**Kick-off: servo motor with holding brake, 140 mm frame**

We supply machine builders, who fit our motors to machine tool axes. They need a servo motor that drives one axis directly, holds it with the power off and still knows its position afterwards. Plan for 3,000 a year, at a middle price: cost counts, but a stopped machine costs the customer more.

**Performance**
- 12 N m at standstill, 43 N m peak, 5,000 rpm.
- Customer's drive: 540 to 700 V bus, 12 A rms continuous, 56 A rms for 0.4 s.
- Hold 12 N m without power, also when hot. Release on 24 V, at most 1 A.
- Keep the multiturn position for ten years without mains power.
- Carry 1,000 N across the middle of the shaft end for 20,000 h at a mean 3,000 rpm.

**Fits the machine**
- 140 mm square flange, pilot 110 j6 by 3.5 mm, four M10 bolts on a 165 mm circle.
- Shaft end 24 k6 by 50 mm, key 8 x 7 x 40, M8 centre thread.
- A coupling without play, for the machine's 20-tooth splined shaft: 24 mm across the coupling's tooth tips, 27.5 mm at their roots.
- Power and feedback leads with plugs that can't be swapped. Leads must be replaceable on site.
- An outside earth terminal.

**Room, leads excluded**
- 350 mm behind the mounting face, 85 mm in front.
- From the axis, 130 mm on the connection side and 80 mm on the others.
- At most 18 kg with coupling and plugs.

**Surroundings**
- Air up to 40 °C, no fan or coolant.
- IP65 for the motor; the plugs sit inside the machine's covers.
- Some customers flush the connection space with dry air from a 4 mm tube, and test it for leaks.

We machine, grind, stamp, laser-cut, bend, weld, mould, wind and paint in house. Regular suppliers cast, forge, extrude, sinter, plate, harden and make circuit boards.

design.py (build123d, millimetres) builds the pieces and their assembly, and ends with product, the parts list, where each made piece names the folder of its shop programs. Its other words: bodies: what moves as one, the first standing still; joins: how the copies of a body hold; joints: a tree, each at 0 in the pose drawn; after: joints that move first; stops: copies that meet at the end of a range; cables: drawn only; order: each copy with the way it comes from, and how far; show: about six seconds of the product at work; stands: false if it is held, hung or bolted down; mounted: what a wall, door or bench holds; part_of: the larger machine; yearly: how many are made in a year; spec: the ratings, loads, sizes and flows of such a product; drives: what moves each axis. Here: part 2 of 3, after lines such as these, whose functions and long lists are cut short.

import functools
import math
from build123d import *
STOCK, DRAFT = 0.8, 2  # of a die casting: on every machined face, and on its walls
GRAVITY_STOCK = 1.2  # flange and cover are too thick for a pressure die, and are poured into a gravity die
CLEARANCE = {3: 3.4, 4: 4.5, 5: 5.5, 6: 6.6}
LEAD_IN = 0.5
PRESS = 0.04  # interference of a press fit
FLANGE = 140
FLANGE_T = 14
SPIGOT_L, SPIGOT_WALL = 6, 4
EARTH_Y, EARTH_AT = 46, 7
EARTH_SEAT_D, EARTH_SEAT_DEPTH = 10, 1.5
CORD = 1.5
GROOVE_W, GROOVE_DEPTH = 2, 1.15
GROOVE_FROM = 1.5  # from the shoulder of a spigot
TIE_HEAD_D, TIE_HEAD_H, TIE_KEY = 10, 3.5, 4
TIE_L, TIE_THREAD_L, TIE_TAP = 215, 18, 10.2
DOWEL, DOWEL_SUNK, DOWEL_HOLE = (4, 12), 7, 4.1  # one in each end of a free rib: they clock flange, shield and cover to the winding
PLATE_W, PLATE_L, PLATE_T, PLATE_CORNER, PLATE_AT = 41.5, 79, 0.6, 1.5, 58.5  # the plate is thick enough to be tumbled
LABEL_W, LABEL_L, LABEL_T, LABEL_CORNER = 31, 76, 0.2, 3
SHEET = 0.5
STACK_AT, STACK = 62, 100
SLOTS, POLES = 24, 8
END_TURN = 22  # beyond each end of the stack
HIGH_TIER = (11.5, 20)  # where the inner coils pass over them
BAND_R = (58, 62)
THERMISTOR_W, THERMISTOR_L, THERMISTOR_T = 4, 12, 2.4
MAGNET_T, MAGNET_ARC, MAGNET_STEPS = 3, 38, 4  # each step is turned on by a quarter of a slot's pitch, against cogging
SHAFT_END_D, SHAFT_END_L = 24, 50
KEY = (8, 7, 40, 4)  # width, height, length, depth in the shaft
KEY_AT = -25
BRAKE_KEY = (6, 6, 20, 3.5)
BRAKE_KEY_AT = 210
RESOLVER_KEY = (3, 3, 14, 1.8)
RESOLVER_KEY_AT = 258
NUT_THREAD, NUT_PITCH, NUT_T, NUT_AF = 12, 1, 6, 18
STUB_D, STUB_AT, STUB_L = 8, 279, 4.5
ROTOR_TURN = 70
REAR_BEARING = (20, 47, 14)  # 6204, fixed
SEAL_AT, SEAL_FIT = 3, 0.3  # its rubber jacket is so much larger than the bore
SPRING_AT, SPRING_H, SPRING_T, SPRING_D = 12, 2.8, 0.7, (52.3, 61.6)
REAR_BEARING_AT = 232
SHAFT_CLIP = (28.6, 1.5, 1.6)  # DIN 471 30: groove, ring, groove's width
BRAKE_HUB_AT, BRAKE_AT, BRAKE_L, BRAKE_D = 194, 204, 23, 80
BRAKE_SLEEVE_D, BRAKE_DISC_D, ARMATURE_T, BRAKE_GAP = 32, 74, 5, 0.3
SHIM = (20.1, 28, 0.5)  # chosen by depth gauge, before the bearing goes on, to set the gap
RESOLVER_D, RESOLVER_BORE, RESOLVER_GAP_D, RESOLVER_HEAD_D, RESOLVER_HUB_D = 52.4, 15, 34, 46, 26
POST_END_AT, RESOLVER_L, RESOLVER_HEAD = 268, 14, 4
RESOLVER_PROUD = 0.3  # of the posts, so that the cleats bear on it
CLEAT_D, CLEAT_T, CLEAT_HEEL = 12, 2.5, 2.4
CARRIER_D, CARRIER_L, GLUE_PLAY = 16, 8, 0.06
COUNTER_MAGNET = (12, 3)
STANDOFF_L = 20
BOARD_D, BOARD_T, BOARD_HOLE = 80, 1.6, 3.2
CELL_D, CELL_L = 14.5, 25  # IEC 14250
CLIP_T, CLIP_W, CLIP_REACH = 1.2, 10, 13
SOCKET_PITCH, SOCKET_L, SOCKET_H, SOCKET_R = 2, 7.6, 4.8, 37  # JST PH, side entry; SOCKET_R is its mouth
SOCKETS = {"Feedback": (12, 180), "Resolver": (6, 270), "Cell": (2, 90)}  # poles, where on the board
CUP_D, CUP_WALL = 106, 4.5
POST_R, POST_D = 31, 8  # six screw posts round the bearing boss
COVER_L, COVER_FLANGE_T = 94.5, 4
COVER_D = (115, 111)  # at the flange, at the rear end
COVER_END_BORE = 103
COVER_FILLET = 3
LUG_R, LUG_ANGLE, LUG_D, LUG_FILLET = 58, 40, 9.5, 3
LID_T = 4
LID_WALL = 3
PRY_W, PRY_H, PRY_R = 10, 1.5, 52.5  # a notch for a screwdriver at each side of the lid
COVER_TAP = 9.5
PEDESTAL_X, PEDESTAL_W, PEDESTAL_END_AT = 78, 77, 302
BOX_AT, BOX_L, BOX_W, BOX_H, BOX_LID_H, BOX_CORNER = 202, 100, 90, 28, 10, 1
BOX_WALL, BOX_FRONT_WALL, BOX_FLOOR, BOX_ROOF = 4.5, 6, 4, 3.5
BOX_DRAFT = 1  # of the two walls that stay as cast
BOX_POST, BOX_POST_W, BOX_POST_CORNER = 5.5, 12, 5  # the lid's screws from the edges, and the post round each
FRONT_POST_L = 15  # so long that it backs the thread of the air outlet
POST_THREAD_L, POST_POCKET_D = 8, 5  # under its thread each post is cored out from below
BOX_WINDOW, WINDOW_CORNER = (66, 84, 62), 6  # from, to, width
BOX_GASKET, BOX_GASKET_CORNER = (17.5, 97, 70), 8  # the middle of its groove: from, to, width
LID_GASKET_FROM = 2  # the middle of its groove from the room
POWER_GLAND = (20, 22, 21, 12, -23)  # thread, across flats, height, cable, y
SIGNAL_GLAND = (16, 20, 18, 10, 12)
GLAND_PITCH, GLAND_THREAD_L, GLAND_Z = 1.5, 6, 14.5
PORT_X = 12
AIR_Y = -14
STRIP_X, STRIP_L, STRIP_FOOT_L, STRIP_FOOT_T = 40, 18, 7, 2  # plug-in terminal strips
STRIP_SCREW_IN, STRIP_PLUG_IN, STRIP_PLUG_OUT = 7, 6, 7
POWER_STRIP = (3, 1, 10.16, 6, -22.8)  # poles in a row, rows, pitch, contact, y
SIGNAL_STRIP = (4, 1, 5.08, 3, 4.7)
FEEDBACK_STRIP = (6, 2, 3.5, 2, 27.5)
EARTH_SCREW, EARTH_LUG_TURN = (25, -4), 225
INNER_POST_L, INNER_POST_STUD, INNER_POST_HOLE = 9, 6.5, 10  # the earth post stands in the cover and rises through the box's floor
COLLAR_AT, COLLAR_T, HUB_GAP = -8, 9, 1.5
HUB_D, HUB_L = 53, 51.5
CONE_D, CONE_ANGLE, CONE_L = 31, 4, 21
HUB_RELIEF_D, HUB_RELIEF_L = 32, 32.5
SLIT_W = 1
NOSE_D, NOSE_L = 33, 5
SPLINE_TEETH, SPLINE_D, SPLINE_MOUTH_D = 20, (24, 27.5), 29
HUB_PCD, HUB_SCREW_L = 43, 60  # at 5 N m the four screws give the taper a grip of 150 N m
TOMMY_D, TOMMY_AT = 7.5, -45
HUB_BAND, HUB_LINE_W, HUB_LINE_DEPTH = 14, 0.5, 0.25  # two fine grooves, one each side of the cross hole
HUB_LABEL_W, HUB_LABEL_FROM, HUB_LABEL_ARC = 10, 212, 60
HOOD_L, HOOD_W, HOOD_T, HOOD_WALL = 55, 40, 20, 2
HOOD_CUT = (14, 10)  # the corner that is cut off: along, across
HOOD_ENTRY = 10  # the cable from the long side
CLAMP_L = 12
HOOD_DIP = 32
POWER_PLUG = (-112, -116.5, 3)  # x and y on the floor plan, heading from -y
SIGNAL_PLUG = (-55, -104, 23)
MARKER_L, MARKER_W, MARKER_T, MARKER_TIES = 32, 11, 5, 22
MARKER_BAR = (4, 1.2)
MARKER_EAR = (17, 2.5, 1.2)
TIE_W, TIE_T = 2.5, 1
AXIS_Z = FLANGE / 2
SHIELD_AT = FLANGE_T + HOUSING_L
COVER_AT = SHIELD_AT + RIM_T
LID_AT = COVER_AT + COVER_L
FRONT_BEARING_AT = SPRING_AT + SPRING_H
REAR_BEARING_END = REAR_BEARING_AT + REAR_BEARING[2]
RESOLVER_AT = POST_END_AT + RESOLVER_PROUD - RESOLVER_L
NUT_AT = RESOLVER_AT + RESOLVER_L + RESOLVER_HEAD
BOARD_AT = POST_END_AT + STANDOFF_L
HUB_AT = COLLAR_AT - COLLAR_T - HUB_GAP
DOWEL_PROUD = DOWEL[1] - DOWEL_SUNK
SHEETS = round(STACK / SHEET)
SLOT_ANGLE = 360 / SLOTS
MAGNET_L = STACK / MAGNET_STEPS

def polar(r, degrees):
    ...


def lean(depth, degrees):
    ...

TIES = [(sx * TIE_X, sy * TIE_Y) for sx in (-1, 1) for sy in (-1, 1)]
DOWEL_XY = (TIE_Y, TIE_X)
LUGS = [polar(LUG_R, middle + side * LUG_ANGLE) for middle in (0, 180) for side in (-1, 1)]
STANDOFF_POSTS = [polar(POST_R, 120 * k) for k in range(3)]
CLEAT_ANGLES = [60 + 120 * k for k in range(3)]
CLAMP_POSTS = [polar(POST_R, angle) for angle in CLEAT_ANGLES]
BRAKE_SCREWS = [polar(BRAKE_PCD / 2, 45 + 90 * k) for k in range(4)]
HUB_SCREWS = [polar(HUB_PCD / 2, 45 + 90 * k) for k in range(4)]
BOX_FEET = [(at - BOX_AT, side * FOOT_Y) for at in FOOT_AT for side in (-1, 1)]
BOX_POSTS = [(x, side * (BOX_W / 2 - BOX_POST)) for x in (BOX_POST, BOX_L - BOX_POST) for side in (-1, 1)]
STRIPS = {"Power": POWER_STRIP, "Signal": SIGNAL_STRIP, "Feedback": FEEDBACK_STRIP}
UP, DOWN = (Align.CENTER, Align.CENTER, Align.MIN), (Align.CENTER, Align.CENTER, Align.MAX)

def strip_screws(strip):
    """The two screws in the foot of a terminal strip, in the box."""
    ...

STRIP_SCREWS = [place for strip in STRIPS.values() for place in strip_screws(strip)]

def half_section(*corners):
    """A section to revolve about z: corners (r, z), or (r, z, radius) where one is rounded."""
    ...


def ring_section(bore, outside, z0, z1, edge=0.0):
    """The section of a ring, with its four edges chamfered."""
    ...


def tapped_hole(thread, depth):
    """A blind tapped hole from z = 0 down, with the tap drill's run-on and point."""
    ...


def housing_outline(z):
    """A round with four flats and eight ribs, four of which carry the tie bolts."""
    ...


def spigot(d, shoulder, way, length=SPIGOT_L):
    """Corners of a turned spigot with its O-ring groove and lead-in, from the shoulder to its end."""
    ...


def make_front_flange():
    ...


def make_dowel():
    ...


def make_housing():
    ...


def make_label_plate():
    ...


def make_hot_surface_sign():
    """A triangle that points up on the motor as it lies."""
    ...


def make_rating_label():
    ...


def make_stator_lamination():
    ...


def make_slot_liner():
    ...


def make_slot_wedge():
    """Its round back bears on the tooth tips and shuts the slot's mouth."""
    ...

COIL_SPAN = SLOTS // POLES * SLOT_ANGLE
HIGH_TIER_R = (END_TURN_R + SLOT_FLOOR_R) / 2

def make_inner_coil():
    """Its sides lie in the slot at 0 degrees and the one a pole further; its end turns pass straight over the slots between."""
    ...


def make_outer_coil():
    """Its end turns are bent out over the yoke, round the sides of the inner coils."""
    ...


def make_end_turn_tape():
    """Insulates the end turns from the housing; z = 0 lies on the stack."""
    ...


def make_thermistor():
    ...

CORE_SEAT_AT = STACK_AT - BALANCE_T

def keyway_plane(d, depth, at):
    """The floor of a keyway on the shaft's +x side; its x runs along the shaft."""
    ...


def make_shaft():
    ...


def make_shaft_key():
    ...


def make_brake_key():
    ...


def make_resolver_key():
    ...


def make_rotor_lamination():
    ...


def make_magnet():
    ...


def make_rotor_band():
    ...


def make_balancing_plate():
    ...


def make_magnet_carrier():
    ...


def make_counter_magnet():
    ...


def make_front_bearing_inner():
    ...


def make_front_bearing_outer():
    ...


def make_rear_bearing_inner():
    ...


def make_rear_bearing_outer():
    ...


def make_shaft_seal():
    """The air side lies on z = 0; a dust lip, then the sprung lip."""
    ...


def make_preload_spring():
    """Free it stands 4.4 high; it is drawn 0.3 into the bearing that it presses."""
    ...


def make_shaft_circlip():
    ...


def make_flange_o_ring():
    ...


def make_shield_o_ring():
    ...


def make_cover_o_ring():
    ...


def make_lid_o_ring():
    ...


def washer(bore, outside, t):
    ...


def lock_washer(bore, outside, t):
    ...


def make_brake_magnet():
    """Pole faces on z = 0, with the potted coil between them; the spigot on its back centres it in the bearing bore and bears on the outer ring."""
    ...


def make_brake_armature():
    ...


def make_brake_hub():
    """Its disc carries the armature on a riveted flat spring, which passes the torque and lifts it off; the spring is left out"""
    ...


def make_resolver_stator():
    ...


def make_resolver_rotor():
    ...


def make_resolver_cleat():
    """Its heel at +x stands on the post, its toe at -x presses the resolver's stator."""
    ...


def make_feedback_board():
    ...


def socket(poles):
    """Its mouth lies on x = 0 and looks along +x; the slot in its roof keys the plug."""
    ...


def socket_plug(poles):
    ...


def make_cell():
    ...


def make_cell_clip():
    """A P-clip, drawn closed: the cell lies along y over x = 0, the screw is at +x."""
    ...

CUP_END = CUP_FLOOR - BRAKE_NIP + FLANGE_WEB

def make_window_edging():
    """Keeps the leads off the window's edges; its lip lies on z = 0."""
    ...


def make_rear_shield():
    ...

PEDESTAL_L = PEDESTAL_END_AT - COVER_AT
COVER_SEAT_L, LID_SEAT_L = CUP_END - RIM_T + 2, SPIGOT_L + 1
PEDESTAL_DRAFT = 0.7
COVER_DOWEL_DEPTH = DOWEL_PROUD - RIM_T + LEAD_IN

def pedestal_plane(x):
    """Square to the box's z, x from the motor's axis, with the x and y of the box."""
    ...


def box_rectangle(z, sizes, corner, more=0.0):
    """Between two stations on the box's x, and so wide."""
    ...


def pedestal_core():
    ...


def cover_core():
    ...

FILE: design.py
def lugged_outline(z, more=0.0):
    """The cover's rear end with the four lugs for the lid's screws."""
    with BuildSketch(Plane.XY.offset(z)) as outline:
        Circle(COVER_D[1] / 2 + more)
        with Locations(*LUGS):
            Circle(LUG_D / 2 + more)
        fillet([v for v in outline.vertices() if abs(math.hypot(v.X, v.Y) - COVER_D[1] / 2 - more) < 0.01 and abs(v.Y) > 1], LUG_FILLET)
    return outline.sketch


@functools.cache
def rear_cover_blank():
    stock = GRAVITY_STOCK
    end, swell = COVER_L + stock, (COVER_D[0] - COVER_D[1]) / 2
    with BuildPart() as blank:
        extrude(housing_outline(-stock), amount=COVER_FLANGE_T + stock, taper=DRAFT)
        extrude(lugged_outline(COVER_FLANGE_T, swell), amount=end - COVER_FLANGE_T, taper=math.degrees(math.atan2(swell, end - COVER_FLANGE_T)))
        foot = blank.faces().filter_by(Plane.XY).sort_by(Axis.Z)[1].inner_wires()[0]
        fillet(foot.edges(), COVER_FILLET)
        with BuildSketch(Plane.XY.offset(-stock)):
            reach = PEDESTAL_X + stock + lean(PEDESTAL_L, PEDESTAL_DRAFT)
            with Locations((-reach, 0)):
                RectangleRounded(reach, PEDESTAL_W + 2 * lean(PEDESTAL_L, PEDESTAL_DRAFT), 2, align=(Align.MIN, Align.CENTER))
        extrude(amount=PEDESTAL_L + stock, taper=PEDESTAL_DRAFT)
        add([cover_core(), pedestal_core()], mode=Mode.SUBTRACT)
    return blank.part


def make_rear_cover():
    seat = CUP_D / 2
    with BuildPart() as cover:
        add(rear_cover_blank())
        split(bisect_by=Plane.XY, keep=Keep.TOP)
        split(bisect_by=Plane.XY.offset(COVER_L), keep=Keep.BOTTOM)
        split(bisect_by=pedestal_plane(PEDESTAL_X), keep=Keep.BOTTOM)
        revolve(half_section((0, 0), (seat + LEAD_IN, 0), (seat, 2 * LEAD_IN), (seat, COVER_SEAT_L), (0, COVER_SEAT_L)), Axis.Z, mode=Mode.SUBTRACT)
        revolve(half_section((0, COVER_L - LID_SEAT_L), (COVER_END_BORE / 2, COVER_L - LID_SEAT_L), (COVER_END_BORE / 2, COVER_L - 2 * LEAD_IN), (COVER_END_BORE / 2 + LEAD_IN, COVER_L), (0, COVER_L)), Axis.Z, mode=Mode.SUBTRACT)
        with Locations(*TIES):
            Hole(CLEARANCE[6] / 2)
        with Locations(Plane((*DOWEL_XY, 0), z_dir=(0, 0, -1))):
            Hole(DOWEL_HOLE / 2, COVER_DOWEL_DEPTH)
        with Locations(*[(x, y, COVER_L) for x, y in LUGS]):
            add(tapped_hole(4, COVER_TAP), mode=Mode.SUBTRACT)
        with Locations(pedestal_plane(PEDESTAL_X)), Locations(*BOX_FEET, EARTH_SCREW):
            add(tapped_hole(4, COVER_TAP), mode=Mode.SUBTRACT)
    return cover.part


def pry_notches():
    with BuildPart() as notches:
        with BuildSketch(Plane.XY.offset(PRY_H)), PolarLocations(PRY_R + PRY_W / 2, 2):
            RectangleRounded(PRY_W, PRY_W, 1)
        extrude(amount=-PRY_H - STOCK, taper=-DRAFT)
    return notches.part


@functools.cache
def end_lid_blank():
    spigot_r, hollow, nose = COVER_END_BORE / 2 + STOCK / 2, COVER_END_BORE / 2 - SPIGOT_WALL, -SPIGOT_L - STOCK
    with BuildPart() as blank:
        extrude(lugged_outline(-STOCK), amount=LID_T + STOCK, taper=DRAFT + 1)
        fillet(blank.faces().sort_by(Axis.Z)[-1].edges(), 1.5)
        revolve(half_section((0, -STOCK), (spigot_r + lean(SPIGOT_L, DRAFT), -STOCK), (spigot_r, nose), (0, nose)), Axis.Z)
        add(pry_notches(), mode=Mode.SUBTRACT)
        revolve(half_section((0, nose), (hollow, nose), (hollow - lean(SPIGOT_L, 5), LID_T - LID_WALL, 1.5), (0, LID_T - LID_WALL)), Axis.Z, mode=Mode.SUBTRACT)
    return blank.part


def make_end_lid():
    with BuildPart() as lid:
        add(end_lid_blank())
        revolve(half_section((FLANGE, 0), *spigot(COVER_END_BORE, 0, -1), (0, -SPIGOT_L), (0, -10), (FLANGE, -10)), Axis.Z, mode=Mode.SUBTRACT)
        with Locations(*LUGS):
            Hole(CLEARANCE[4] / 2)
    return lid.part


# ---------------------------------------------------------------- terminal box


def box_room(z, more=0.0):
    """The room inside box and lid, between the four corner posts."""
    front, rear, half = BOX_FRONT_WALL - more, BOX_L - BOX_WALL + more, BOX_W / 2 - BOX_WALL + more
    with BuildSketch(Plane.XY.offset(z)) as room:
        with Locations((front, 0)):
            Rectangle(rear - front, 2 * half, align=(Align.MIN, Align.CENTER))
        for x, side, length in ((0, -1, FRONT_POST_L), (0, 1, FRONT_POST_L), (BOX_L, -1, BOX_POST_W), (BOX_L, 1, BOX_POST_W)):
            with Locations((x, side * BOX_W / 2)):
                RectangleRounded(2 * (length - more), 2 * (BOX_POST_W - more), BOX_POST_CORNER - more, mode=Mode.SUBTRACT)
        fillet([v for v in room.vertices() if min(abs(v.X - front), abs(v.X - rear), abs(abs(v.Y) - half)) < 0.01], 2 + more)
    return room.sketch


def box_outline(z, front, side):
    """With so much stock on the front face and on the side of the air outlet."""
    with BuildSketch(Plane.XY.offset(z)) as outline, Locations((BOX_L, BOX_W / 2)):
        RectangleRounded(BOX_L + front, BOX_W + side, BOX_CORNER, align=(Align.MAX, Align.MAX))
    return outline.sketch


def box_gasket_line(more=0.0):
    return box_rectangle(0, BOX_GASKET, BOX_GASKET_CORNER, more)


def lid_gasket_line(more=0.0):
    return box_room(0, LID_GASKET_FROM + more)


def gasket_groove(line):
    """In a face on z = 0; the metal on both sides of it meets its mate and carries the earth across."""
    with BuildPart() as groove:
        extrude(line(GROOVE_W / 2), amount=GROOVE_DEPTH)
        extrude(line(-GROOVE_W / 2), amount=GROOVE_DEPTH, mode=Mode.SUBTRACT)
    return groove.part


def gasket(line):
    """An O-ring as it lies in that groove."""
    path = line().wire()
    with BuildPart() as ring:
        with BuildSketch(Plane(path @ 0, z_dir=path % 0)):
            Circle(CORD / 2)
        sweep(path=path)
    return ring.part


def box_core():
    """The room, and the window for the leads in its floor."""
    with BuildPart() as core:
        extrude(box_room(BOX_H + STOCK), amount=BOX_FLOOR - BOX_H - STOCK, taper=DRAFT)
        fillet(core.faces().sort_by(Axis.Z)[0].edges(), 0.8)
        extrude(box_rectangle(BOX_FLOOR, BOX_WINDOW, WINDOW_CORNER, 0.4), amount=-BOX_FLOOR - STOCK, taper=5)
    return core.part


@functools.cache
def terminal_box_blank():
    top, stock, pocket = BOX_H + STOCK, STOCK / 2 + lean(BOX_H, BOX_DRAFT), BOX_H - POST_THREAD_L + STOCK
    with BuildPart() as blank:
        extrude(box_outline(top, stock, stock), amount=-top - STOCK, taper=BOX_DRAFT)
        add(box_core(), mode=Mode.SUBTRACT)
        with Locations(*[(x, y, -STOCK) for x, y in BOX_POSTS]):
            Cone(POST_POCKET_D / 2 + lean(pocket, DRAFT), POST_POCKET_D / 2, pocket, align=UP, mode=Mode.SUBTRACT)
    return blank.part


PORT_PLANE = Plane((PORT_X, -BOX_W / 2, BOX_H / 2), (0, 0, 1), (0, -1, 0))


def gland_plane(gland):
    return Plane((0, gland[4], GLAND_Z), (0, 1, 0), (-1, 0, 0))


def make_terminal_box():
    with BuildPart() as box:
        add(terminal_box_blank())
        with Locations((0, -BOX_W / 2)):  # underside, rim, front face and the side of the port are milled
            Box(2 * BOX_L, 2 * BOX_W, BOX_H, align=Align.MIN, mode=Mode.INTERSECT)
        add(gasket_groove(box_gasket_line), mode=Mode.SUBTRACT)
        with Locations(*BOX_POSTS):
            Hole(4 / 2)
        for d, places in ((CLEARANCE[4], BOX_FEET), (INNER_POST_HOLE, [EARTH_SCREW]), (3, STRIP_SCREWS)):
            with Locations(*places):
                Hole(d / 2, BOX_FLOOR)
        for gland in (POWER_GLAND, SIGNAL_GLAND):
            with Locations(gland_plane(gland)):
                Hole(gland[0] / 2, BOX_FRONT_WALL + 4)
        with Locations(PORT_PLANE):
            Hole(5 / 2, BOX_POST_W + 2)  # M5 outlet for purge air
    return box.part


LID_SCREW_SEAT, LID_SCREW_ROOM = BOX_LID_H - 4.5, 8
AIR_PLANE = Plane((0, AIR_Y, BOX_LID_H / 2 - 0.5), (0, 1, 0), (-1, 0, 0))


@functools.cache
def box_lid_blank():
    with BuildPart() as blank:
        extrude(box_outline(-STOCK, STOCK / 2 + lean(BOX_LID_H, 1.5), 0), amount=BOX_LID_H + STOCK, taper=1.5)
        extrude(box_room(BOX_LID_H - BOX_ROOF, -0.5), amount=BOX_ROOF - BOX_LID_H - STOCK, taper=-2 * DRAFT, mode=Mode.SUBTRACT)
        fillet(blank.faces().filter_by(Plane.XY).sort_by(Axis.Z)[1].edges(), 1)
        with BuildSketch(Plane.XY.offset(BOX_LID_H)), Locations(*BOX_POSTS):  # the counterbores are cored
            Circle(LID_SCREW_ROOM / 2 - STOCK / 2)
        extrude(amount=LID_SCREW_SEAT + STOCK / 2 - BOX_LID_H, taper=2.5 * DRAFT, mode=Mode.SUBTRACT)
    return blank.part


def make_box_lid():
    with BuildPart() as lid:
        add(box_lid_blank())
        Box(2 * BOX_L, 2 * BOX_W, 2 * BOX_LID_H, align=(Align.MIN, Align.CENTER, Align.MIN), mode=Mode.INTERSECT)  # sealing face and front face are milled
        add(gasket_groove(lid_gasket_line), mode=Mode.SUBTRACT)
        with Locations(*[(x, y, BOX_LID_H) for x, y in BOX_POSTS]):  # the screws' heads lie sunk
            CounterBoreHole(CLEARANCE[4] / 2, LID_SCREW_ROOM / 2, BOX_LID_H - LID_SCREW_SEAT)
        with Locations(AIR_PLANE):  # M5 port for purge air
            Hole(5 / 2, BOX_FRONT_WALL + 2)
    return lid.part


def make_box_gasket():
    return gasket(box_gasket_line)


def make_lid_gasket():
    return gasket(lid_gasket_line)


def hexagon(across, z0, height):
    with BuildPart() as part:
        revolve(half_section((0, z0), (0.5 * across, z0), (0.58 * across, z0 + 0.045 * across), (0.58 * across, z0 + height - 0.045 * across), (0.5 * across, z0 + height), (0, z0 + height)), Axis.Z)
        with BuildSketch(Plane.XY.offset(z0)):
            RegularPolygon(across / 2 + 0.01, 6, major_radius=False)
        extrude(amount=height, mode=Mode.INTERSECT)
    return part.part


def gland(size):
    """A screened cable gland, tightened: its hexagon seats on z = 0, the cable leaves along +z."""
    thread, across, height, cable, _ = size
    with BuildPart() as part:
        add(hexagon(across, 0, 4))
        add(hexagon(across, 8, 5))
        revolve(half_section((0, -GLAND_THREAD_L), (thread / 2 - 0.7, -GLAND_THREAD_L), (thread / 2, 0.7 - GLAND_THREAD_L), (thread / 2, 1), (0.44 * across, 1), (0.44 * across, 9), (0.48 * across, 9), (0.48 * across, height, 3.5), (0, height)), Axis.Z)
        Hole(cable / 2)
    return part.part


def make_power_gland():
    return gland(POWER_GLAND)


def make_signal_gland():
    return gland(SIGNAL_GLAND)


AIR_BODY_D, AIR_BODY_L, AIR_TUBE = 9, 13, 4


def make_air_fitting():
    with BuildPart() as fitting:
        revolve(half_section((1.25, -4), (2, -4), (2.5, -3.5), (2.5, 0), (AIR_BODY_D / 2, 0), (AIR_BODY_D / 2, 2), (AIR_BODY_D / 2 - 0.4, 2.4), (AIR_BODY_D / 2, 2.8), (AIR_BODY_D / 2, AIR_BODY_L, 0.5), (AIR_TUBE / 2, AIR_BODY_L), (AIR_TUBE / 2, 2), (1.25, 2)), Axis.Z)
    return fitting.part


def make_air_plug():
    """The fitting's release ring with the blanking plug in it."""
    with BuildPart() as plug:
        revolve(half_section((0, 2), (AIR_TUBE / 2, 2), (AIR_TUBE / 2, AIR_BODY_L), (4.8, AIR_BODY_L), (4.8, AIR_BODY_L + 2, 0.8), (3, AIR_BODY_L + 2), (3, AIR_BODY_L + 8, 0.8), (1.6, AIR_BODY_L + 8), (1.6, AIR_BODY_L + 5), (0, AIR_BODY_L + 5)), Axis.Z)
    return plug.part


WIRES_FROM = 4.5  # above the floor, clear of the heads of the strips' screws


def poles_of(strip):
    """y and z of each wire hole, row by row, from the middle of a strip's underside."""
    poles, rows, pitch, *_ = strip
    return [(pitch * (k - (poles - 1) / 2), WIRES_FROM + pitch * (row + 0.5)) for row in range(rows) for k in range(poles)]


def plug_outline(x, strip, more=0.0):
    """Across the plug of a strip: one block for all its poles, and the rib that keys it."""
    poles, rows, pitch, *_ = strip
    with BuildSketch(Plane.YZ.offset(x)) as outline, Locations((0, WIRES_FROM + rows * pitch / 2)):
        Rectangle(poles * pitch - 0.6 + more, rows * pitch + 0.4)
        with Locations((pitch / 2, rows * pitch / 2)):
            Rectangle(pitch / 2, 3)
    return outline.sketch


def terminal_strip(strip):
    """The insulating body: the cable's cores are pushed into its spring clamps at x = 0, the motor's lead plugs into its back."""
    poles, rows, pitch, contact, y = strip
    height = WIRES_FROM + (rows + 1) * pitch
    with BuildPart() as body:
        Box(STRIP_L, poles * pitch + 1, height, align=(Align.MIN, Align.CENTER, Align.MIN))
        Box(STRIP_FOOT_L, poles * pitch + 1, STRIP_FOOT_T, align=(Align.MAX, Align.CENTER, Align.MIN))
        extrude(plug_outline(STRIP_L, strip), amount=-STRIP_PLUG_IN, mode=Mode.SUBTRACT)
        with BuildSketch(Plane.YZ), Locations(*poles_of(strip)):
            Circle(contact / 2)
        extrude(amount=STRIP_L, mode=Mode.SUBTRACT)
        with Locations((STRIP_L / 4, 0, height)), GridLocations(1, pitch, 1, poles):  # a screwdriver opens the clamps here
            Box(contact, 0.6 * pitch, 3, mode=Mode.SUBTRACT)
        with Locations(*[(u - STRIP_X, v - y) for u, v in strip_screws(strip)]):
            Hole(CLEARANCE[3] / 2)
    return body.part


def terminal(strip):
    """One contact of a strip, along x."""
    contact = strip[3]
    with BuildPart() as part:
        with BuildSketch(Plane.YZ.offset(2)):
            Circle(contact / 2)
            Circle(0.3 * contact, mode=Mode.SUBTRACT)
        extrude(amount=STRIP_L - STRIP_PLUG_IN - 2)
    return part.part


def strip_plug(strip):
    """On a lead of the motor; its crimp contacts are drawn as part of it"""
    with BuildPart() as plug:
        extrude(plug_outline(STRIP_L - STRIP_PLUG_IN, strip, PRESS), amount=STRIP_PLUG_IN + STRIP_PLUG_OUT)
        with BuildSketch(Plane.YZ), Locations(*poles_of(strip)):
            Circle(0.3 * strip[3])
        extrude(amount=STRIP_L + STRIP_PLUG_OUT, mode=Mode.SUBTRACT)
    return plug.part


LUG_T, LUG_REACH, BARREL_D, BARREL_AT = 1, 8, 5.6, 9.2


def make_inner_earth_lug():
    with BuildPart() as lug:
        with BuildSketch():
            Circle(4)
            Rectangle(LUG_REACH - 1, 4, align=(Align.MIN, Align.CENTER))
            Circle(4.3 / 2, mode=Mode.SUBTRACT)
        extrude(amount=LUG_T)
        with BuildSketch(Plane.YZ.offset(LUG_REACH - 2)), Locations((0, BARREL_D / 2)):
            Circle(BARREL_D / 2 - 0.1)
            Circle(BARREL_D / 2 - LUG_T, mode=Mode.SUBTRACT)
        extrude(amount=5)
    return lug.part


def make_earth_lug():
    """A ring terminal whose barrel is bent up square."""
    with BuildPart() as lug:
        with BuildSketch():
            Circle(4.75)
            SlotCenterPoint((BARREL_AT / 2, 0), (BARREL_AT, 0), BARREL_D + 0.2)
            Circle(5.3 / 2, mode=Mode.SUBTRACT)
        extrude(amount=LUG_T)
        with BuildSketch(Plane.XY.offset(LUG_T)), Locations((BARREL_AT, 0)):
            Circle(BARREL_D / 2)
            Circle(BARREL_D / 2 - LUG_T, mode=Mode.SUBTRACT)
        extrude(amount=10)
    return lug.part


def make_earth_lug_sleeve():
    with BuildPart() as sleeve:
        revolve(half_section((BARREL_D / 2, 0), (3.9, 0, 0.4), (3.9, 7), (3.3, 11, 0.4), (BARREL_D / 2 - LUG_T, 11), (BARREL_D / 2 - LUG_T, 6), (BARREL_D / 2, 6)), Axis.Z)
    return sleeve.part


# ---------------------------------------------------------------- clamping hub; both pieces point along their +z, away from the motor

CONE_END_D = CONE_D - 2 * lean(CONE_L, CONE_ANGLE)
KEYWAY_W, KEYWAY_R = KEY[0] + 0.04, SHAFT_END_D / 2 + KEY[1] - KEY[3] + 0.3
COLLAR_KEYWAY_R = CONE_D / 2 + 0.3  # it passes right through the sleeve
HUB_LINES = [HUB_AT - TOMMY_AT + side * HUB_BAND / 2 for side in (-1, 1)]


def make_clamp_collar():
    """Its slit taper sleeve is drawn into the hub and closes on the shaft; the key's bare ends make up the weight that the slit takes away."""
    bore, r, e, root = (SHAFT_END_D - PRESS) / 2, HUB_D / 2 - 0.5, LEAD_IN, COLLAR_T + HUB_GAP
    with BuildPart() as collar:
        revolve(half_section((bore + e, 0), (r - e, 0), (r, e), (r, COLLAR_T - e), (r - e, COLLAR_T), (CONE_D / 2 + lean(HUB_GAP, CONE_ANGLE), COLLAR_T),
                             (CONE_END_D / 2 + lean(2, CONE_ANGLE), root + CONE_L - 2), (CONE_END_D / 2 - e, root + CONE_L - 1), (bore, root + CONE_L - 1), (bore, e)), Axis.Z)
        for reach, width in ((COLLAR_KEYWAY_R, KEYWAY_W), (r, SLIT_W)):
            Box(reach, width, root + CONE_L, align=(Align.MIN, Align.CENTER, Align.MIN), mode=Mode.SUBTRACT)
        with Locations(*HUB_SCREWS):
            Hole(5 / 2)
    return collar.part


def spline_corners():
    """The broached inner spline: straight flanks, one gap after the other."""
    step = 360 / SPLINE_TEETH
    return [polar(d / 2, step * (k + share)) for k in range(SPLINE_TEETH) for d, share in ((SPLINE_D[0], -0.34), (SPLINE_D[1], -0.16), (SPLINE_D[1], 0.16), (SPLINE_D[0], 0.34))]


def make_hub():
    r, nose, e, end = HUB_D / 2, NOSE_D / 2, LEAD_IN, HUB_L + NOSE_L
    with BuildPart() as hub:
        revolve(half_section((CONE_D / 2, 0), (r - e, 0), (r, e), (r, HUB_L - 2 * e), (r - 2 * e, HUB_L), (nose, HUB_L), (nose, end - e), (nose - e, end),
                             (SPLINE_MOUTH_D / 2, end), (0, end - SPLINE_MOUTH_D / 2),  # the spline's lead-in
                             (0, HUB_RELIEF_L), (HUB_RELIEF_D / 2, HUB_RELIEF_L), (HUB_RELIEF_D / 2, CONE_L), (CONE_END_D / 2, CONE_L)), Axis.Z)
        for z in HUB_LINES:
            revolve(ring_section(HUB_D - 2 * HUB_LINE_DEPTH, HUB_D + 1, z - HUB_LINE_W / 2, z + HUB_LINE_W / 2), Axis.Z, mode=Mode.SUBTRACT)
        Box(KEYWAY_R, KEYWAY_W, CONE_L, align=(Align.MIN, Align.CENTER, Align.MIN), mode=Mode.SUBTRACT)
        with BuildSketch():
            Polygon(*spline_corners(), align=None)
        extrude(amount=end, mode=Mode.SUBTRACT)
        with Locations(*HUB_SCREWS):
            Hole(CLEARANCE[5] / 2)
        with Locations((0, 0, HUB_AT - TOMMY_AT)):  # for a pin spanner, and for the puller that frees the taper
            Cylinder(TOMMY_D / 2, HUB_D + 2, rotation=(0, 90, 0), mode=Mode.SUBTRACT)
    return hub.part


def make_hub_label():
    with BuildPart() as label:
        revolve(ring_section(HUB_D, HUB_D + 2 * LABEL_T, -HUB_LABEL_W / 2, HUB_LABEL_W / 2), Axis.Z, HUB_LABEL_ARC)
    return label.part


# ---------------------------------------------------------------- plugs; the cable enters along +x at the origin

HOOD_MIDDLE = HOOD_W / 2 - HOOD_ENTRY
HOOD_SCREWS = [(4, 3.5 - HOOD_ENTRY), (4, 19.5), (42, 5 - HOOD_ENTRY), (42, HOOD_W - HOOD_ENTRY - 4)]


HOOD_SEAM = HOOD_T / 2 - HOOD_WALL


def hood_part(side):
    """The hood from its seam to the face above (1) or below (-1), with the two sunk fields of that face."""
    y0, y1, face = -HOOD_ENTRY, HOOD_W - HOOD_ENTRY, Plane.XY.offset(side * HOOD_T / 2)
    with BuildPart() as part:
        with BuildSketch(face) as outline:
            Polygon((0, y0), (HOOD_L, y0), (HOOD_L, y1), (HOOD_CUT[0], y1), (0, y1 - HOOD_CUT[1]), align=None)
            fillet([v for v in outline.vertices() if v.X < HOOD_L - 1], 3)
        extrude(amount=HOOD_SEAM - side * HOOD_T / 2)
        fillet(part.faces().sort_by(Axis.Z)[-1 if side > 0 else 0].edges(), 1)
        with BuildSketch(face) as fields:
            with Locations((22, HOOD_MIDDLE)):
                Circle(15.5)
                with Locations((6, 0)):
                    Rectangle(20, HOOD_W, align=(Align.MIN, Align.CENTER), mode=Mode.SUBTRACT)
            fillet([v for v in fields.vertices() if abs(v.X - 28) < 0.01], 2)
            with Locations((42.5, HOOD_MIDDLE)):
                RectangleRounded(20, 26, 1.5)
        extrude(amount=-side * 0.6, mode=Mode.SUBTRACT)
        with BuildSketch(face):  # the raised grip inside the round field
            with Locations((22, HOOD_MIDDLE)):
                Circle(13)
                with Locations((5, 0)):
                    Rectangle(20, HOOD_W, align=(Align.MIN, Align.CENTER), mode=Mode.SUBTRACT)
        extrude(amount=-side * 0.6)
    return part.part


def make_plug_cover():
    with BuildPart() as cover:
        add(hood_part(1))
        with BuildSketch(Plane.XY.offset(HOOD_T / 2)), Locations(*HOOD_SCREWS):  # the four sunk screws that close the hood are drawn as part of it
            Circle(2.2)
            Circle(1.9, mode=Mode.SUBTRACT)
            RegularPolygon(1, 6)
        extrude(amount=-1, mode=Mode.SUBTRACT)
    return cover.part


def make_plug_shell():
    y0, y1 = HOOD_WALL - HOOD_ENTRY, HOOD_W - HOOD_WALL - HOOD_ENTRY
    with BuildPart() as shell:
        add(hood_part(-1))
        with BuildSketch():
            Polygon((7, y0), (HOOD_L, y0), (HOOD_L, y1), (HOOD_CUT[0] + 1, y1), (7, y1 - HOOD_CUT[1] + 4), align=None)
        extrude(amount=HOOD_SEAM, both=True, mode=Mode.SUBTRACT)
        Cylinder(POWER_GLAND[3] / 2, 16, rotation=(0, 90, 0), mode=Mode.SUBTRACT)
    return shell.part


def plug_insert(ribs, *rows):
    """The contact block with its guide pin; its ribs code it. A row of sockets is: count, pitch, diameter, height."""
    with BuildPart() as insert:
        with Locations((HOOD_L - 7, HOOD_MIDDLE)):
            Box(14, HOOD_W - 2 * HOOD_WALL, HOOD_T - 2 * HOOD_WALL)
        with Locations((HOOD_L, HOOD_MIDDLE + 2, 0)):
            Box(14, 28, 9)
            with GridLocations(1, 4.5, 1, ribs):
                Box(14, 3, 11)
        for count, pitch, d, z in rows:
            with Locations((HOOD_L + 3, HOOD_MIDDLE + 2, z)), GridLocations(1, pitch, 1, count):
                Cylinder(d / 2, 10, rotation=(0, 90, 0), mode=Mode.SUBTRACT)
        with Locations((HOOD_L, 4 - HOOD_ENTRY, 0)):
            Cone(2, 1.2, 14, rotation=(0, 90, 0), align=UP)
    return insert.part


def make_plug_insert():
    return plug_insert(6, (4, 7, 3.6, -1.5), (4, 7, 1.6, 2.8))


def make_signal_plug_insert():
    return plug_insert(3, (6, 4, 1.6, -2), (6, 4, 1.6, 2))

def plug_clamp(cable):
    """Saddle and seat that grip the cable behind the hood, with their two screws."""
    screws = cable + 4.5
    with BuildPart() as clamp:
        Cylinder(cable / 2 + 1.3, CLAMP_L, rotation=(0, -90, 0), align=UP)
        with BuildSketch(Plane.XY.offset(-6.5)), Locations((-CLAMP_L / 2 + 1, 0)):
            SlotCenterToCenter(screws, 5.5, rotation=90)
        extrude(amount=9)
        with Locations((-CLAMP_L / 2 + 1, 0, 2.5)), GridLocations(1, screws, 1, 2):
            Cylinder(2.2, 2.4, align=UP)
            with Locations((0, 0, 2.4)):
                Box(2.8, 0.8, 2, mode=Mode.SUBTRACT)
                Box(0.8, 2.8, 2, mode=Mode.SUBTRACT)
        Cylinder(cable / 2, CLAMP_L, rotation=(0, -90, 0), align=UP, mode=Mode.SUBTRACT)
    return clamp.part


def make_power_plug_clamp():
    return plug_clamp(POWER_GLAND[3])


def make_signal_plug_clamp():
    return plug_clamp(SIGNAL_GLAND[3])


def make_marker_holder():
    """Lies along x with its back on z = 0; the ties run over its three bars."""
    with BuildPart() as holder:
        Box(MARKER_L, MARKER_W, MARKER_T, align=UP)
        fillet(holder.edges().filter_by(Axis.Z), 1.5)
        fillet(holder.faces().sort_by(Axis.Z)[-1].edges(), 0.8)
        with Locations((0, 0, MARKER_T)):
            Box(MARKER_L - 5, MARKER_W - 3, 0.8, mode=Mode.SUBTRACT)
        with GridLocations(MARKER_TIES / 2, 1, 3, 1):
            Box(TIE_W + 0.1, MARKER_W, MARKER_BAR[1] + TIE_T, align=UP, mode=Mode.SUBTRACT)
            Box(TIE_W + 0.1, *MARKER_BAR, align=UP)
        with BuildSketch(Plane.XY.offset(MARKER_BAR[1] + TIE_T)):  # an ear at each side
            RectangleRounded(MARKER_EAR[0], MARKER_W + 2 * MARKER_EAR[1], 1.5)
        extrude(amount=MARKER_EAR[2])
    return holder.part


def cable_tie(cable):
    """Closed round a cable along x and the marker's bar above it, with its head at -y."""
    r, (bar_w, bar_t) = cable / 2, MARKER_BAR
    with BuildPart() as tie:
        with BuildSketch(Plane.YZ):
            for more, mode in ((TIE_T, Mode.ADD), (0, Mode.SUBTRACT)):
                y, z = polar(r + more, 35)
                Circle(r + more, mode=mode)
                Polygon((y, z), (bar_w / 2 + more / 2, r + bar_t + more), (-bar_w / 2 - more / 2, r + bar_t + more), (-y, z), align=None, mode=mode)
        extrude(amount=TIE_W / 2, both=True)
        with Locations((0, -r - 2.3, -1)):
            Box(TIE_W + 2, 4, 4.5)
    return tie.part


def make_power_cable_tie():
    return cable_tie(POWER_GLAND[3])


def make_signal_cable_tie():
    return cable_tie(SIGNAL_GLAND[3])


# ---------------------------------------------------------------- screws and nuts; the head bears on z = 0

CAP_HEAD = {4: (7, 3), 5: (8.5, 4)}  # ISO 4762: head, key
PAN_HEAD = {3: (5.6, 2.4), 4: (8, 3.1)}  # ISO 7045: head, height


def shank(d, length):
    return [(0, -length), (0.4 * d, -length), (d / 2, 0.1 * d - length)]


def cap_screw(d, length):
    head, key = CAP_HEAD[d]
    with BuildPart() as screw:
        revolve(half_section(*shank(d, length), (d / 2, 0), (head / 2, 0), (head / 2, 0.9 * d), (0.45 * head, d), (0, d)), Axis.Z)
        with BuildSketch(Plane.XY.offset(d)):
            RegularPolygon(key / 2, 6, major_radius=False)
        extrude(amount=-0.55 * d, mode=Mode.SUBTRACT)
    return screw.part


def pan_screw(d, length):
    head, height = PAN_HEAD[d]
    with BuildPart() as screw:
        revolve(half_section(*shank(d, length), (d / 2, 0), (head / 2, 0), (head / 2, height, 0.55 * height), (0, height)), Axis.Z)
        with Locations((0, 0, height)):
            Box(d, 0.25 * d, height, mode=Mode.SUBTRACT)
            Box(0.25 * d, d, height, mode=Mode.SUBTRACT)
    return screw.part


TIE_SHANK_D = 5.35  # the thread is rolled up from it
TIE_SOCKET = 2.2


def tie_head():
    """Corners (r, z) from the shank round the low head."""
    r, head = TIE_SHANK_D / 2, TIE_HEAD_D / 2
    return [(r, -0.3), (r + 0.3, 0), (head - 0.3, 0), (head, 0.3), (head, TIE_HEAD_H - 0.6), (head - 0.6, TIE_HEAD_H), (0, TIE_HEAD_H)]


def make_tie_bolt():
    with BuildPart() as bolt:
        revolve(half_section(*shank(6, TIE_L), (6 / 2, TIE_THREAD_L - TIE_L), (TIE_SHANK_D / 2, TIE_THREAD_L - TIE_L), *tie_head()), Axis.Z)
        with BuildSketch(Plane.XY.offset(TIE_HEAD_H)):
            RegularPolygon(TIE_KEY / 2, 6, major_radius=False)
        extrude(amount=-TIE_SOCKET, mode=Mode.SUBTRACT)
    return bolt.part


def standoff(d, across, length, stud):
    with BuildPart() as part:
        add(hexagon(across, 0, length))
        revolve(half_section(*shank(d, stud), (d / 2, 0), (0, 0)), Axis.Z)
        with Locations((0, 0, length)):
            Cylinder(d / 2, stud + 0.5, align=DOWN, mode=Mode.SUBTRACT)
    return part.part


EARTH_POST_L = 10


def make_board_standoff():
    return standoff(3, 5.5, STANDOFF_L, 6)


def make_earth_post():
    return standoff(5, 8, EARTH_POST_L, 7.5)


def make_inner_earth_post():
    return standoff(4, 7, INNER_POST_L, INNER_POST_STUD)


def make_resolver_nut():
    with BuildPart() as nut:
        add(hexagon(NUT_AF, 0, NUT_T))
        Hole(NUT_THREAD / 2)
    return nut.part


# ---------------------------------------------------------------- where things lie

MOTOR = Location((0, 0, AXIS_Z), (-90, 0, 0))
ROTOR = MOTOR * Rot(0, 0, ROTOR_TURN)
FORWARD = Rot(180, 0, 0)
MAGNET_PLACES = [ROTOR * Rot(0, 0, 360 / POLES * k + SLOT_ANGLE / MAGNET_STEPS * n) * Pos(0, 0, STACK_AT + n * MAGNET_L) for n in range(MAGNET_STEPS) for k in range(POLES)]
BOX = MOTOR * Pos(0, 0, COVER_AT) * pedestal_plane(PEDESTAL_X).location
BOX_LID = BOX * Pos(0, 0, BOX_H)
STRIP_PLACES = {name: BOX * Pos(STRIP_X, strip[4], BOX_FLOOR) for name, strip in STRIPS.items()}
INNER_LUG = BOX * Pos(*EARTH_SCREW, INNER_POST_L) * Rot(0, 0, EARTH_LUG_TURN)
AIR_PLACES = [BOX_LID * AIR_PLANE.location, BOX * PORT_PLANE.location]  # inlet in the lid, outlet in the box's side
EARTH = MOTOR * Plane((EARTH_SEAT_DEPTH - FLANGE / 2, EARTH_Y, EARTH_AT), (0, *polar(1, 40)), (-1, 0, 0)).location
LABEL = Location((0, PLATE_AT, FLANGE))
CELL_CLIP = MOTOR * Pos(POST_R - CLIP_REACH, 0, BOARD_AT + BOARD_T)
SOCKET_PLACES = {name: MOTOR * Rot(0, 0, angle) * Pos(SOCKET_R, 0, BOARD_AT + BOARD_T) for name, (_, angle) in SOCKETS.items()}
COIL_TURN = 165  # the three coils that take the phase leads lie under the shield's window
THERMISTOR = MOTOR * Rot(0, 0, COIL_TURN + SLOT_ANGLE) * Pos(HIGH_TIER_R, 0, STACK_AT + STACK + HIGH_TIER[1] + THERMISTOR_T / 2)
INNER_LOCK, OUTER_LOCK = (4.1, 7.6, 0.9), (5.1, 9.2, 1.2)  # DIN 127 B, pressed flat


def plug_place(plug, roll):
    x, y, heading = plug
    along, up = polar(1, HOOD_DIP)
    return Pos(x, y, HOOD_L * up + HOOD_T / 2 * along) * Rot(0, 0, heading - 90) * Rot(0, HOOD_DIP, 0) * Rot(roll, 0, 0)


PLUGS = [plug_place(POWER_PLUG, 0), plug_place(SIGNAL_PLUG, 180)]


def marker_place(x, y, z, heading, dip, roll):
    """A point on a cable's axis, with x along the cable and z toward the marker."""
    return Pos(x, y, z) * Rot(0, 0, heading - 90) * Rot(0, dip, 0) * Rot(roll, 0, 0)


POWER_MARKERS = [marker_place(-114, -59, 61.5, -2, 13, -8), marker_place(-113.8, -90.5, 52.5, 2, 22, -50)]
SIGNAL_MARKER = marker_place(-67.5, -67, 55.5, 13, 13, 120)

if __name__ == "__main__":
    stator_sheet, rotor_sheet, liner, wedge, magnet = make_stator_lamination(), make_rotor_lamination(), make_slot_liner(), make_slot_wedge(), make_magnet()
    inner_coil, outer_coil, balancing_plate = make_inner_coil(), make_outer_coil(), make_balancing_plate()
    tie_bolt, hub_screw, brake_screw, clamp_screw, cover_screw = make_tie_bolt(), cap_screw(5, HUB_SCREW_L), cap_screw(4, 10), cap_screw(4, 10), pan_screw(4, 12)
    box_screw, lid_screw, board_screw = cap_screw(4, 12), cap_screw(4, 14), pan_screw(3, 6)
    air_fitting, air_plug = make_air_fitting(), make_air_plug()
    end_turn_tape, dowel = make_end_turn_tape(), make_dowel()
    cleat, board_standoff, strip_screw = make_resolver_cleat(), make_board_standoff(), pan_screw(3, 6)
    power_terminal, signal_terminal, feedback_terminal = (terminal(strip) for strip in STRIPS.values())
    marker = make_marker_holder()
    power_tie, signal_tie = make_power_cable_tie(), make_signal_cable_tie()
    ring_at = GROOVE_FROM + GROOVE_W / 2
    assembly = Compound(children=[
        MOTOR * make_front_flange(),  # Front flange-1
        MOTOR * Pos(0, 0, FLANGE_T) * make_housing(),  # Housing-1
        MOTOR * Pos(0, 0, SHIELD_AT) * make_rear_shield(),  # Rear shield-1
        MOTOR * Pos(0, 0, COVER_AT) * make_rear_cover(),  # Rear cover-1
        MOTOR * Pos(0, 0, LID_AT) * make_end_lid(),  # End lid-1
        *[MOTOR * Pos(x, y, COVER_AT + COVER_FLANGE_T) * tie_bolt for x, y in TIES],  # Tie bolt
        *[MOTOR * Pos(*DOWEL_XY, z) * dowel for z in (FLANGE_T - DOWEL_PROUD, SHIELD_AT - DOWEL_SUNK)],  # Dowel
        *[MOTOR * Pos(x, y, LID_AT + LID_T) * cover_screw for x, y in LUGS],  # End lid screw
        MOTOR * Pos(0, 0, FLANGE_T + ring_at) * make_flange_o_ring(),  # Flange O-ring-1
        MOTOR * Pos(0, 0, SHIELD_AT - ring_at) * make_shield_o_ring(),  # Shield O-ring-1
        MOTOR * Pos(0, 0, COVER_AT + ring_at) * make_cover_o_ring(),  # Cover O-ring-1
        MOTOR * Pos(0, 0, LID_AT - ring_at) * make_lid_o_ring(),  # Lid O-ring-1
        LABEL * make_label_plate(),  # Label plate-1
        LABEL * Pos(0, 0, PLATE_T) * make_rating_label(),  # Rating label-1
        MOTOR * Pos(0, 0, LID_AT + LID_T) * make_hot_surface_sign(),  # Hot surface sign-1
        *[MOTOR * Pos(0, 0, STACK_AT + k * SHEET) * stator_sheet for k in range(SHEETS)],  # Stator lamination
        *[MOTOR * Rot(0, 0, k * SLOT_ANGLE) * Pos(0, 0, STACK_AT) * liner for k in range(SLOTS)],  # Slot liner
        *[MOTOR * Rot(0, 0, k * SLOT_ANGLE) * Pos(0, 0, STACK_AT) * wedge for k in range(SLOTS)],  # Slot wedge
        *[MOTOR * Rot(0, 0, COIL_TURN + 4 * k * SLOT_ANGLE) * Pos(0, 0, STACK_AT + STACK / 2) * inner_coil for k in range(SLOTS // 4)],  # Inner coil
        *[MOTOR * Rot(0, 0, COIL_TURN + (4 * k + 2) * SLOT_ANGLE) * Pos(0, 0, STACK_AT + STACK / 2) * outer_coil for k in range(SLOTS // 4)],  # Outer coil
        *[MOTOR * place * end_turn_tape for place in (Pos(0, 0, STACK_AT) * FORWARD, Pos(0, 0, STACK_AT + STACK))],  # End turn tape
        THERMISTOR * make_thermistor(),  # Thermistor-1
        MOTOR * Pos(0, 0, SHIELD_AT + CUP_END) * make_window_edging(),  # Window edging-1
        ROTOR * make_shaft(),  # Shaft-1
        ROTOR * keyway_plane(SHAFT_END_D, KEY[3], KEY_AT).location * make_shaft_key(),  # Shaft key-1
        ROTOR * keyway_plane(REAR_BEARING[0], BRAKE_KEY[3], BRAKE_KEY_AT).location * make_brake_key(),  # Brake key-1
        ROTOR * keyway_plane(RESOLVER_BORE, RESOLVER_KEY[3], RESOLVER_KEY_AT).location * make_resolver_key(),  # Resolver key-1
        *[ROTOR * Pos(0, 0, z) * balancing_plate for z in (CORE_SEAT_AT, STACK_AT + STACK)],  # Balancing plate
        *[ROTOR * Pos(0, 0, STACK_AT + k * SHEET) * rotor_sheet for k in range(SHEETS)],  # Rotor lamination
        *[place * magnet for place in MAGNET_PLACES],  # Magnet
        ROTOR * Pos(0, 0, STACK_AT) * make_rotor_band(),  # Rotor band-1
        MOTOR * Pos(0, 0, SEAL_AT) * make_shaft_seal(),  # Shaft seal-1
        MOTOR * Pos(0, 0, SPRING_AT) * make_preload_spring(),  # Preload spring-1
        ROTOR * Pos(0, 0, FRONT_BEARING_AT) * make_front_bearing_inner(),  # Front bearing inner ring-1
        MOTOR * Pos(0, 0, FRONT_BEARING_AT) * make_front_bearing_outer(),  # Front bearing outer ring-1
        ROTOR * Pos(0, 0, FRONT_BEARING_AT - SHAFT_CLIP[1]) * make_shaft_circlip(),  # Shaft circlip-1
        ROTOR * Pos(0, 0, REAR_BEARING_AT) * make_rear_bearing_inner(),  # Rear bearing inner ring-1
        MOTOR * Pos(0, 0, REAR_BEARING_AT) * make_rear_bearing_outer(),  # Rear bearing outer ring-1
        ROTOR * Pos(0, 0, BRAKE_HUB_AT) * make_brake_hub(),  # Brake hub-1
        ROTOR * Pos(0, 0, BRAKE_AT - ARMATURE_T) * make_brake_armature(),  # Brake armature-1
        MOTOR * Pos(0, 0, BRAKE_AT) * make_brake_magnet(),  # Brake magnet-1
        *[MOTOR * Pos(x, y, SHIELD_AT + CUP_END) * brake_screw for x, y in BRAKE_SCREWS],  # Brake screw
        ROTOR * Pos(0, 0, REAR_BEARING_AT - SHIM[2]) * washer(*SHIM),  # Brake shim-1
        ROTOR * Pos(0, 0, REAR_BEARING_END) * make_resolver_rotor(),  # Resolver rotor-1
        MOTOR * Pos(0, 0, RESOLVER_AT) * make_resolver_stator(),  # Resolver stator-1
        ROTOR * Pos(0, 0, NUT_AT) * make_resolver_nut(),  # Resolver nut-1
        *[MOTOR * Rot(0, 0, angle) * Pos(POST_R, 0, POST_END_AT) * cleat for angle in CLEAT_ANGLES],  # Resolver clamp
        *[MOTOR * Pos(x, y, POST_END_AT + RESOLVER_PROUD + CLEAT_T) * clamp_screw for x, y in CLAMP_POSTS],  # Resolver screw
        ROTOR * Pos(0, 0, STUB_AT) * make_magnet_carrier(),  # Magnet carrier-1
        ROTOR * Pos(0, 0, STUB_AT + CARRIER_L - COUNTER_MAGNET[1]) * make_counter_magnet(),  # Counter magnet-1
        *[MOTOR * Pos(x, y, POST_END_AT) * board_standoff for x, y in STANDOFF_POSTS],  # Board standoff
        MOTOR * Pos(0, 0, BOARD_AT) * make_feedback_board(),  # Feedback board-1
        *[MOTOR * Pos(x, y, BOARD_AT + BOARD_T) * board_screw for x, y in STANDOFF_POSTS[1:]],  # Board screw
        SOCKET_PLACES["Feedback"] * socket(SOCKETS["Feedback"][0]),  # Feedback socket-1
        SOCKET_PLACES["Feedback"] * socket_plug(SOCKETS["Feedback"][0]),  # Feedback lead plug-1
        SOCKET_PLACES["Resolver"] * socket(SOCKETS["Resolver"][0]),  # Resolver socket-1
        SOCKET_PLACES["Resolver"] * socket_plug(SOCKETS["Resolver"][0]),  # Resolver lead plug-1
        SOCKET_PLACES["Cell"] * socket(SOCKETS["Cell"][0]),  # Cell socket-1
        SOCKET_PLACES["Cell"] * socket_plug(SOCKETS["Cell"][0]),  # Cell lead plug-1
        CELL_CLIP * make_cell_clip(),  # Cell clip-1
        CELL_CLIP * Pos(0, 0, CELL_D / 2 + CLIP_T) * make_cell(),  # Cell-1
        CELL_CLIP * Pos(CLIP_REACH, 0, 2 * CLIP_T) * pan_screw(3, 8),  # Cell clip screw-1
        BOX * Pos(0, 0, GROOVE_DEPTH / 2) * make_box_gasket(),  # Box gasket-1
        BOX * make_terminal_box(),  # Terminal box-1
        *[BOX * Pos(x, y, BOX_FLOOR) * box_screw for x, y in BOX_FEET],  # Box screw
        BOX_LID * Pos(0, 0, GROOVE_DEPTH / 2) * make_lid_gasket(),  # Lid gasket-1
        BOX_LID * make_box_lid(),  # Box lid-1
        *[BOX_LID * Pos(x, y, LID_SCREW_SEAT) * lid_screw for x, y in BOX_POSTS],  # Box lid screw
        *[place * air_fitting for place in AIR_PLACES],  # Air fitting
        *[place * air_plug for place in AIR_PLACES],  # Air plug
        BOX * gland_plane(POWER_GLAND).location * make_power_gland(),  # Power gland-1
        BOX * gland_plane(SIGNAL_GLAND).location * make_signal_gland(),  # Signal gland-1
        STRIP_PLACES["Power"] * terminal_strip(POWER_STRIP),  # Power strip-1
        *[STRIP_PLACES["Power"] * Pos(0, y, z) * power_terminal for y, z in poles_of(POWER_STRIP)],  # Power terminal
        STRIP_PLACES["Power"] * strip_plug(POWER_STRIP),  # Power strip plug-1
        *[BOX * Pos(x, y, BOX_FLOOR + STRIP_FOOT_T) * strip_screw for x, y in strip_screws(POWER_STRIP)],  # Power strip screw
        STRIP_PLACES["Signal"] * terminal_strip(SIGNAL_STRIP),  # Signal strip-1
        *[STRIP_PLACES["Signal"] * Pos(0, y, z) * signal_terminal for y, z in poles_of(SIGNAL_STRIP)],  # Signal terminal
        STRIP_PLACES["Signal"] * strip_plug(SIGNAL_STRIP),  # Signal strip plug-1
        *[BOX * Pos(x, y, BOX_FLOOR + STRIP_FOOT_T) * strip_screw for x, y in strip_screws(SIGNAL_STRIP)],  # Signal strip screw
        STRIP_PLACES["Feedback"] * terminal_strip(FEEDBACK_STRIP),  # Feedback strip-1
        *[STRIP_PLACES["Feedback"] * Pos(0, y, z) * feedback_terminal for y, z in poles_of(FEEDBACK_STRIP)],  # Feedback terminal
        STRIP_PLACES["Feedback"] * strip_plug(FEEDBACK_STRIP),  # Feedback strip plug-1
        *[BOX * Pos(x, y, BOX_FLOOR + STRIP_FOOT_T) * strip_screw for x, y in strip_screws(FEEDBACK_STRIP)],  # Feedback strip screw
        BOX * Pos(*EARTH_SCREW) * make_inner_earth_post(),  # Inner earth post-1
        INNER_LUG * make_inner_earth_lug(),  # Inner earth lug-1
        INNER_LUG * Pos(0, 0, LUG_T) * lock_washer(*INNER_LOCK),  # Inner earth washer-1
        INNER_LUG * Pos(0, 0, LUG_T + INNER_LOCK[2]) * pan_screw(4, 8),  # Inner earth screw-1
        EARTH * make_earth_post(),  # Earth post-1
        EARTH * Pos(0, 0, EARTH_POST_L) * make_earth_lug(),  # Earth lug-1
        EARTH * Pos(BARREL_AT, 0, EARTH_POST_L + LUG_T + 4) * make_earth_lug_sleeve(),  # Earth lug sleeve-1
        EARTH * Pos(0, 0, EARTH_POST_L + LUG_T) * lock_washer(*OUTER_LOCK),  # Earth washer-1
        EARTH * Pos(0, 0, EARTH_POST_L + LUG_T + OUTER_LOCK[2]) * cap_screw(5, 8),  # Earth screw-1
        ROTOR * Pos(0, 0, COLLAR_AT) * FORWARD * make_clamp_collar(),  # Clamp collar-1
        ROTOR * Pos(0, 0, HUB_AT) * FORWARD * make_hub(),  # Hub-1
        *[ROTOR * Pos(x, y, HUB_AT - HUB_L) * FORWARD * hub_screw for x, y in HUB_SCREWS],  # Hub screw
        ROTOR * Rot(0, 0, HUB_LABEL_FROM) * Pos(0, 0, TOMMY_AT) * make_hub_label(),  # Hub label-1
        PLUGS[0] * make_plug_cover(),  # Plug cover-1
        PLUGS[0] * make_plug_shell(),  # Plug shell-1
        PLUGS[0] * make_plug_insert(),  # Plug insert-1
        PLUGS[1] * make_plug_cover(),  # Signal plug cover-1
        PLUGS[1] * make_plug_shell(),  # Signal plug shell-1
        PLUGS[1] * make_signal_plug_insert(),  # Signal plug insert-1
        PLUGS[0] * make_power_plug_clamp(),  # Power plug clamp-1
        PLUGS[1] * Rot(180, 0, 0) * make_signal_plug_clamp(),  # Signal plug clamp-1
        *[place * Pos(0, 0, cable / 2) * marker for place, cable in zip([*POWER_MARKERS, SIGNAL_MARKER], (POWER_GLAND[3], POWER_GLAND[3], SIGNAL_GLAND[3]))],  # Marker holder
        *[place * power_tie for place in POWER_MARKERS],  # Power cable tie
        *[SIGNAL_MARKER * Pos(side * MARKER_TIES / 2, 0, 0) * Rot(0, 0, 180) * signal_tie for side in (-1, 1)],  # Signal cable tie
    ])


# ---------------------------------------------------------------- leads

FRAME = Location()
FRONT, REAR, LEFT, RIGHT, TOP = [0, -1, 0], [0, 1, 0], [-1, 0, 0], [1, 0, 0], [0, 0, 1]
X, Z, BACK_X = (1, 0, 0), (0, 0, 1), (-1, 0, 0)
GLASS = "#c9b36a plastic"  # resin-bound tape and sleeving


def spot(place, point):
    return [round(v, 2) for v in (place * Pos(point)).position]


def way(place, direction):
    return [round(v, 3) for v in ((place * Pos(direction)).position - place.position).normalized()]


def cable(d, finish, *points):
    """Through points (place, point, direction), each in the frame of its place."""
    return {"d": d, "finish": finish, "through": [["frame", spot(place, point), way(place, direction)] for place, point, direction in points]}


def at_angle(degrees):
    return MOTOR * Rot(0, 0, degrees)


def coil_top(number, aside):
    """On the rear end turn of a coil, counted round the stator, so many degrees from its middle: place, point."""
    r, height = (sum(BAND_R) / 2, END_TURN) if number % 2 else (HIGH_TIER_R, HIGH_TIER[1])
    return at_angle(COIL_TURN + COIL_SPAN / 2 + 2 * SLOT_ANGLE * number + aside), (r, 0, STACK_AT + STACK + height)


COIL_START, COIL_END = -3, 3  # where the wire enters and leaves a coil, in degrees from its middle


def jumper(first, second, lift):
    """From the end of one coil to the start of the next in its phase."""
    middle = at_angle(COIL_TURN + COIL_SPAN / 2 + SLOT_ANGLE * (first + second))
    return cable(2, GLASS, (*coil_top(first, COIL_END), (0, 1, 0.9)), (middle, (55, 0, STACK_AT + STACK + END_TURN + lift), (0, 1, 0)), (*coil_top(second, COIL_START), (0, 1, -0.9)))


def star_link(first, second):
    """Joins the ends of the last coils of two phases; it lies inside the jumpers."""
    middle = at_angle(COIL_TURN + COIL_SPAN / 2 + SLOT_ANGLE * (first + second) + COIL_END)
    return cable(2, GLASS, (*coil_top(first, COIL_END), (-0.8, 1, 0.5)), (middle, (50, 0, STACK_AT + STACK + END_TURN + 2), (0, 1, 0)), (*coil_top(second, COIL_END), (0.8, 1, -0.5)))


def pole(strip, number):
    """y and z of a terminal's wire hole, in the box."""
    y, z = poles_of(strip)[number]
    return strip[4] + y, BOX_FLOOR + z


STRIP_BACK = STRIP_X + STRIP_L + STRIP_PLUG_OUT
WINDOW_X = (BOX_WINDOW[0] + BOX_WINDOW[1]) / 2 + 2
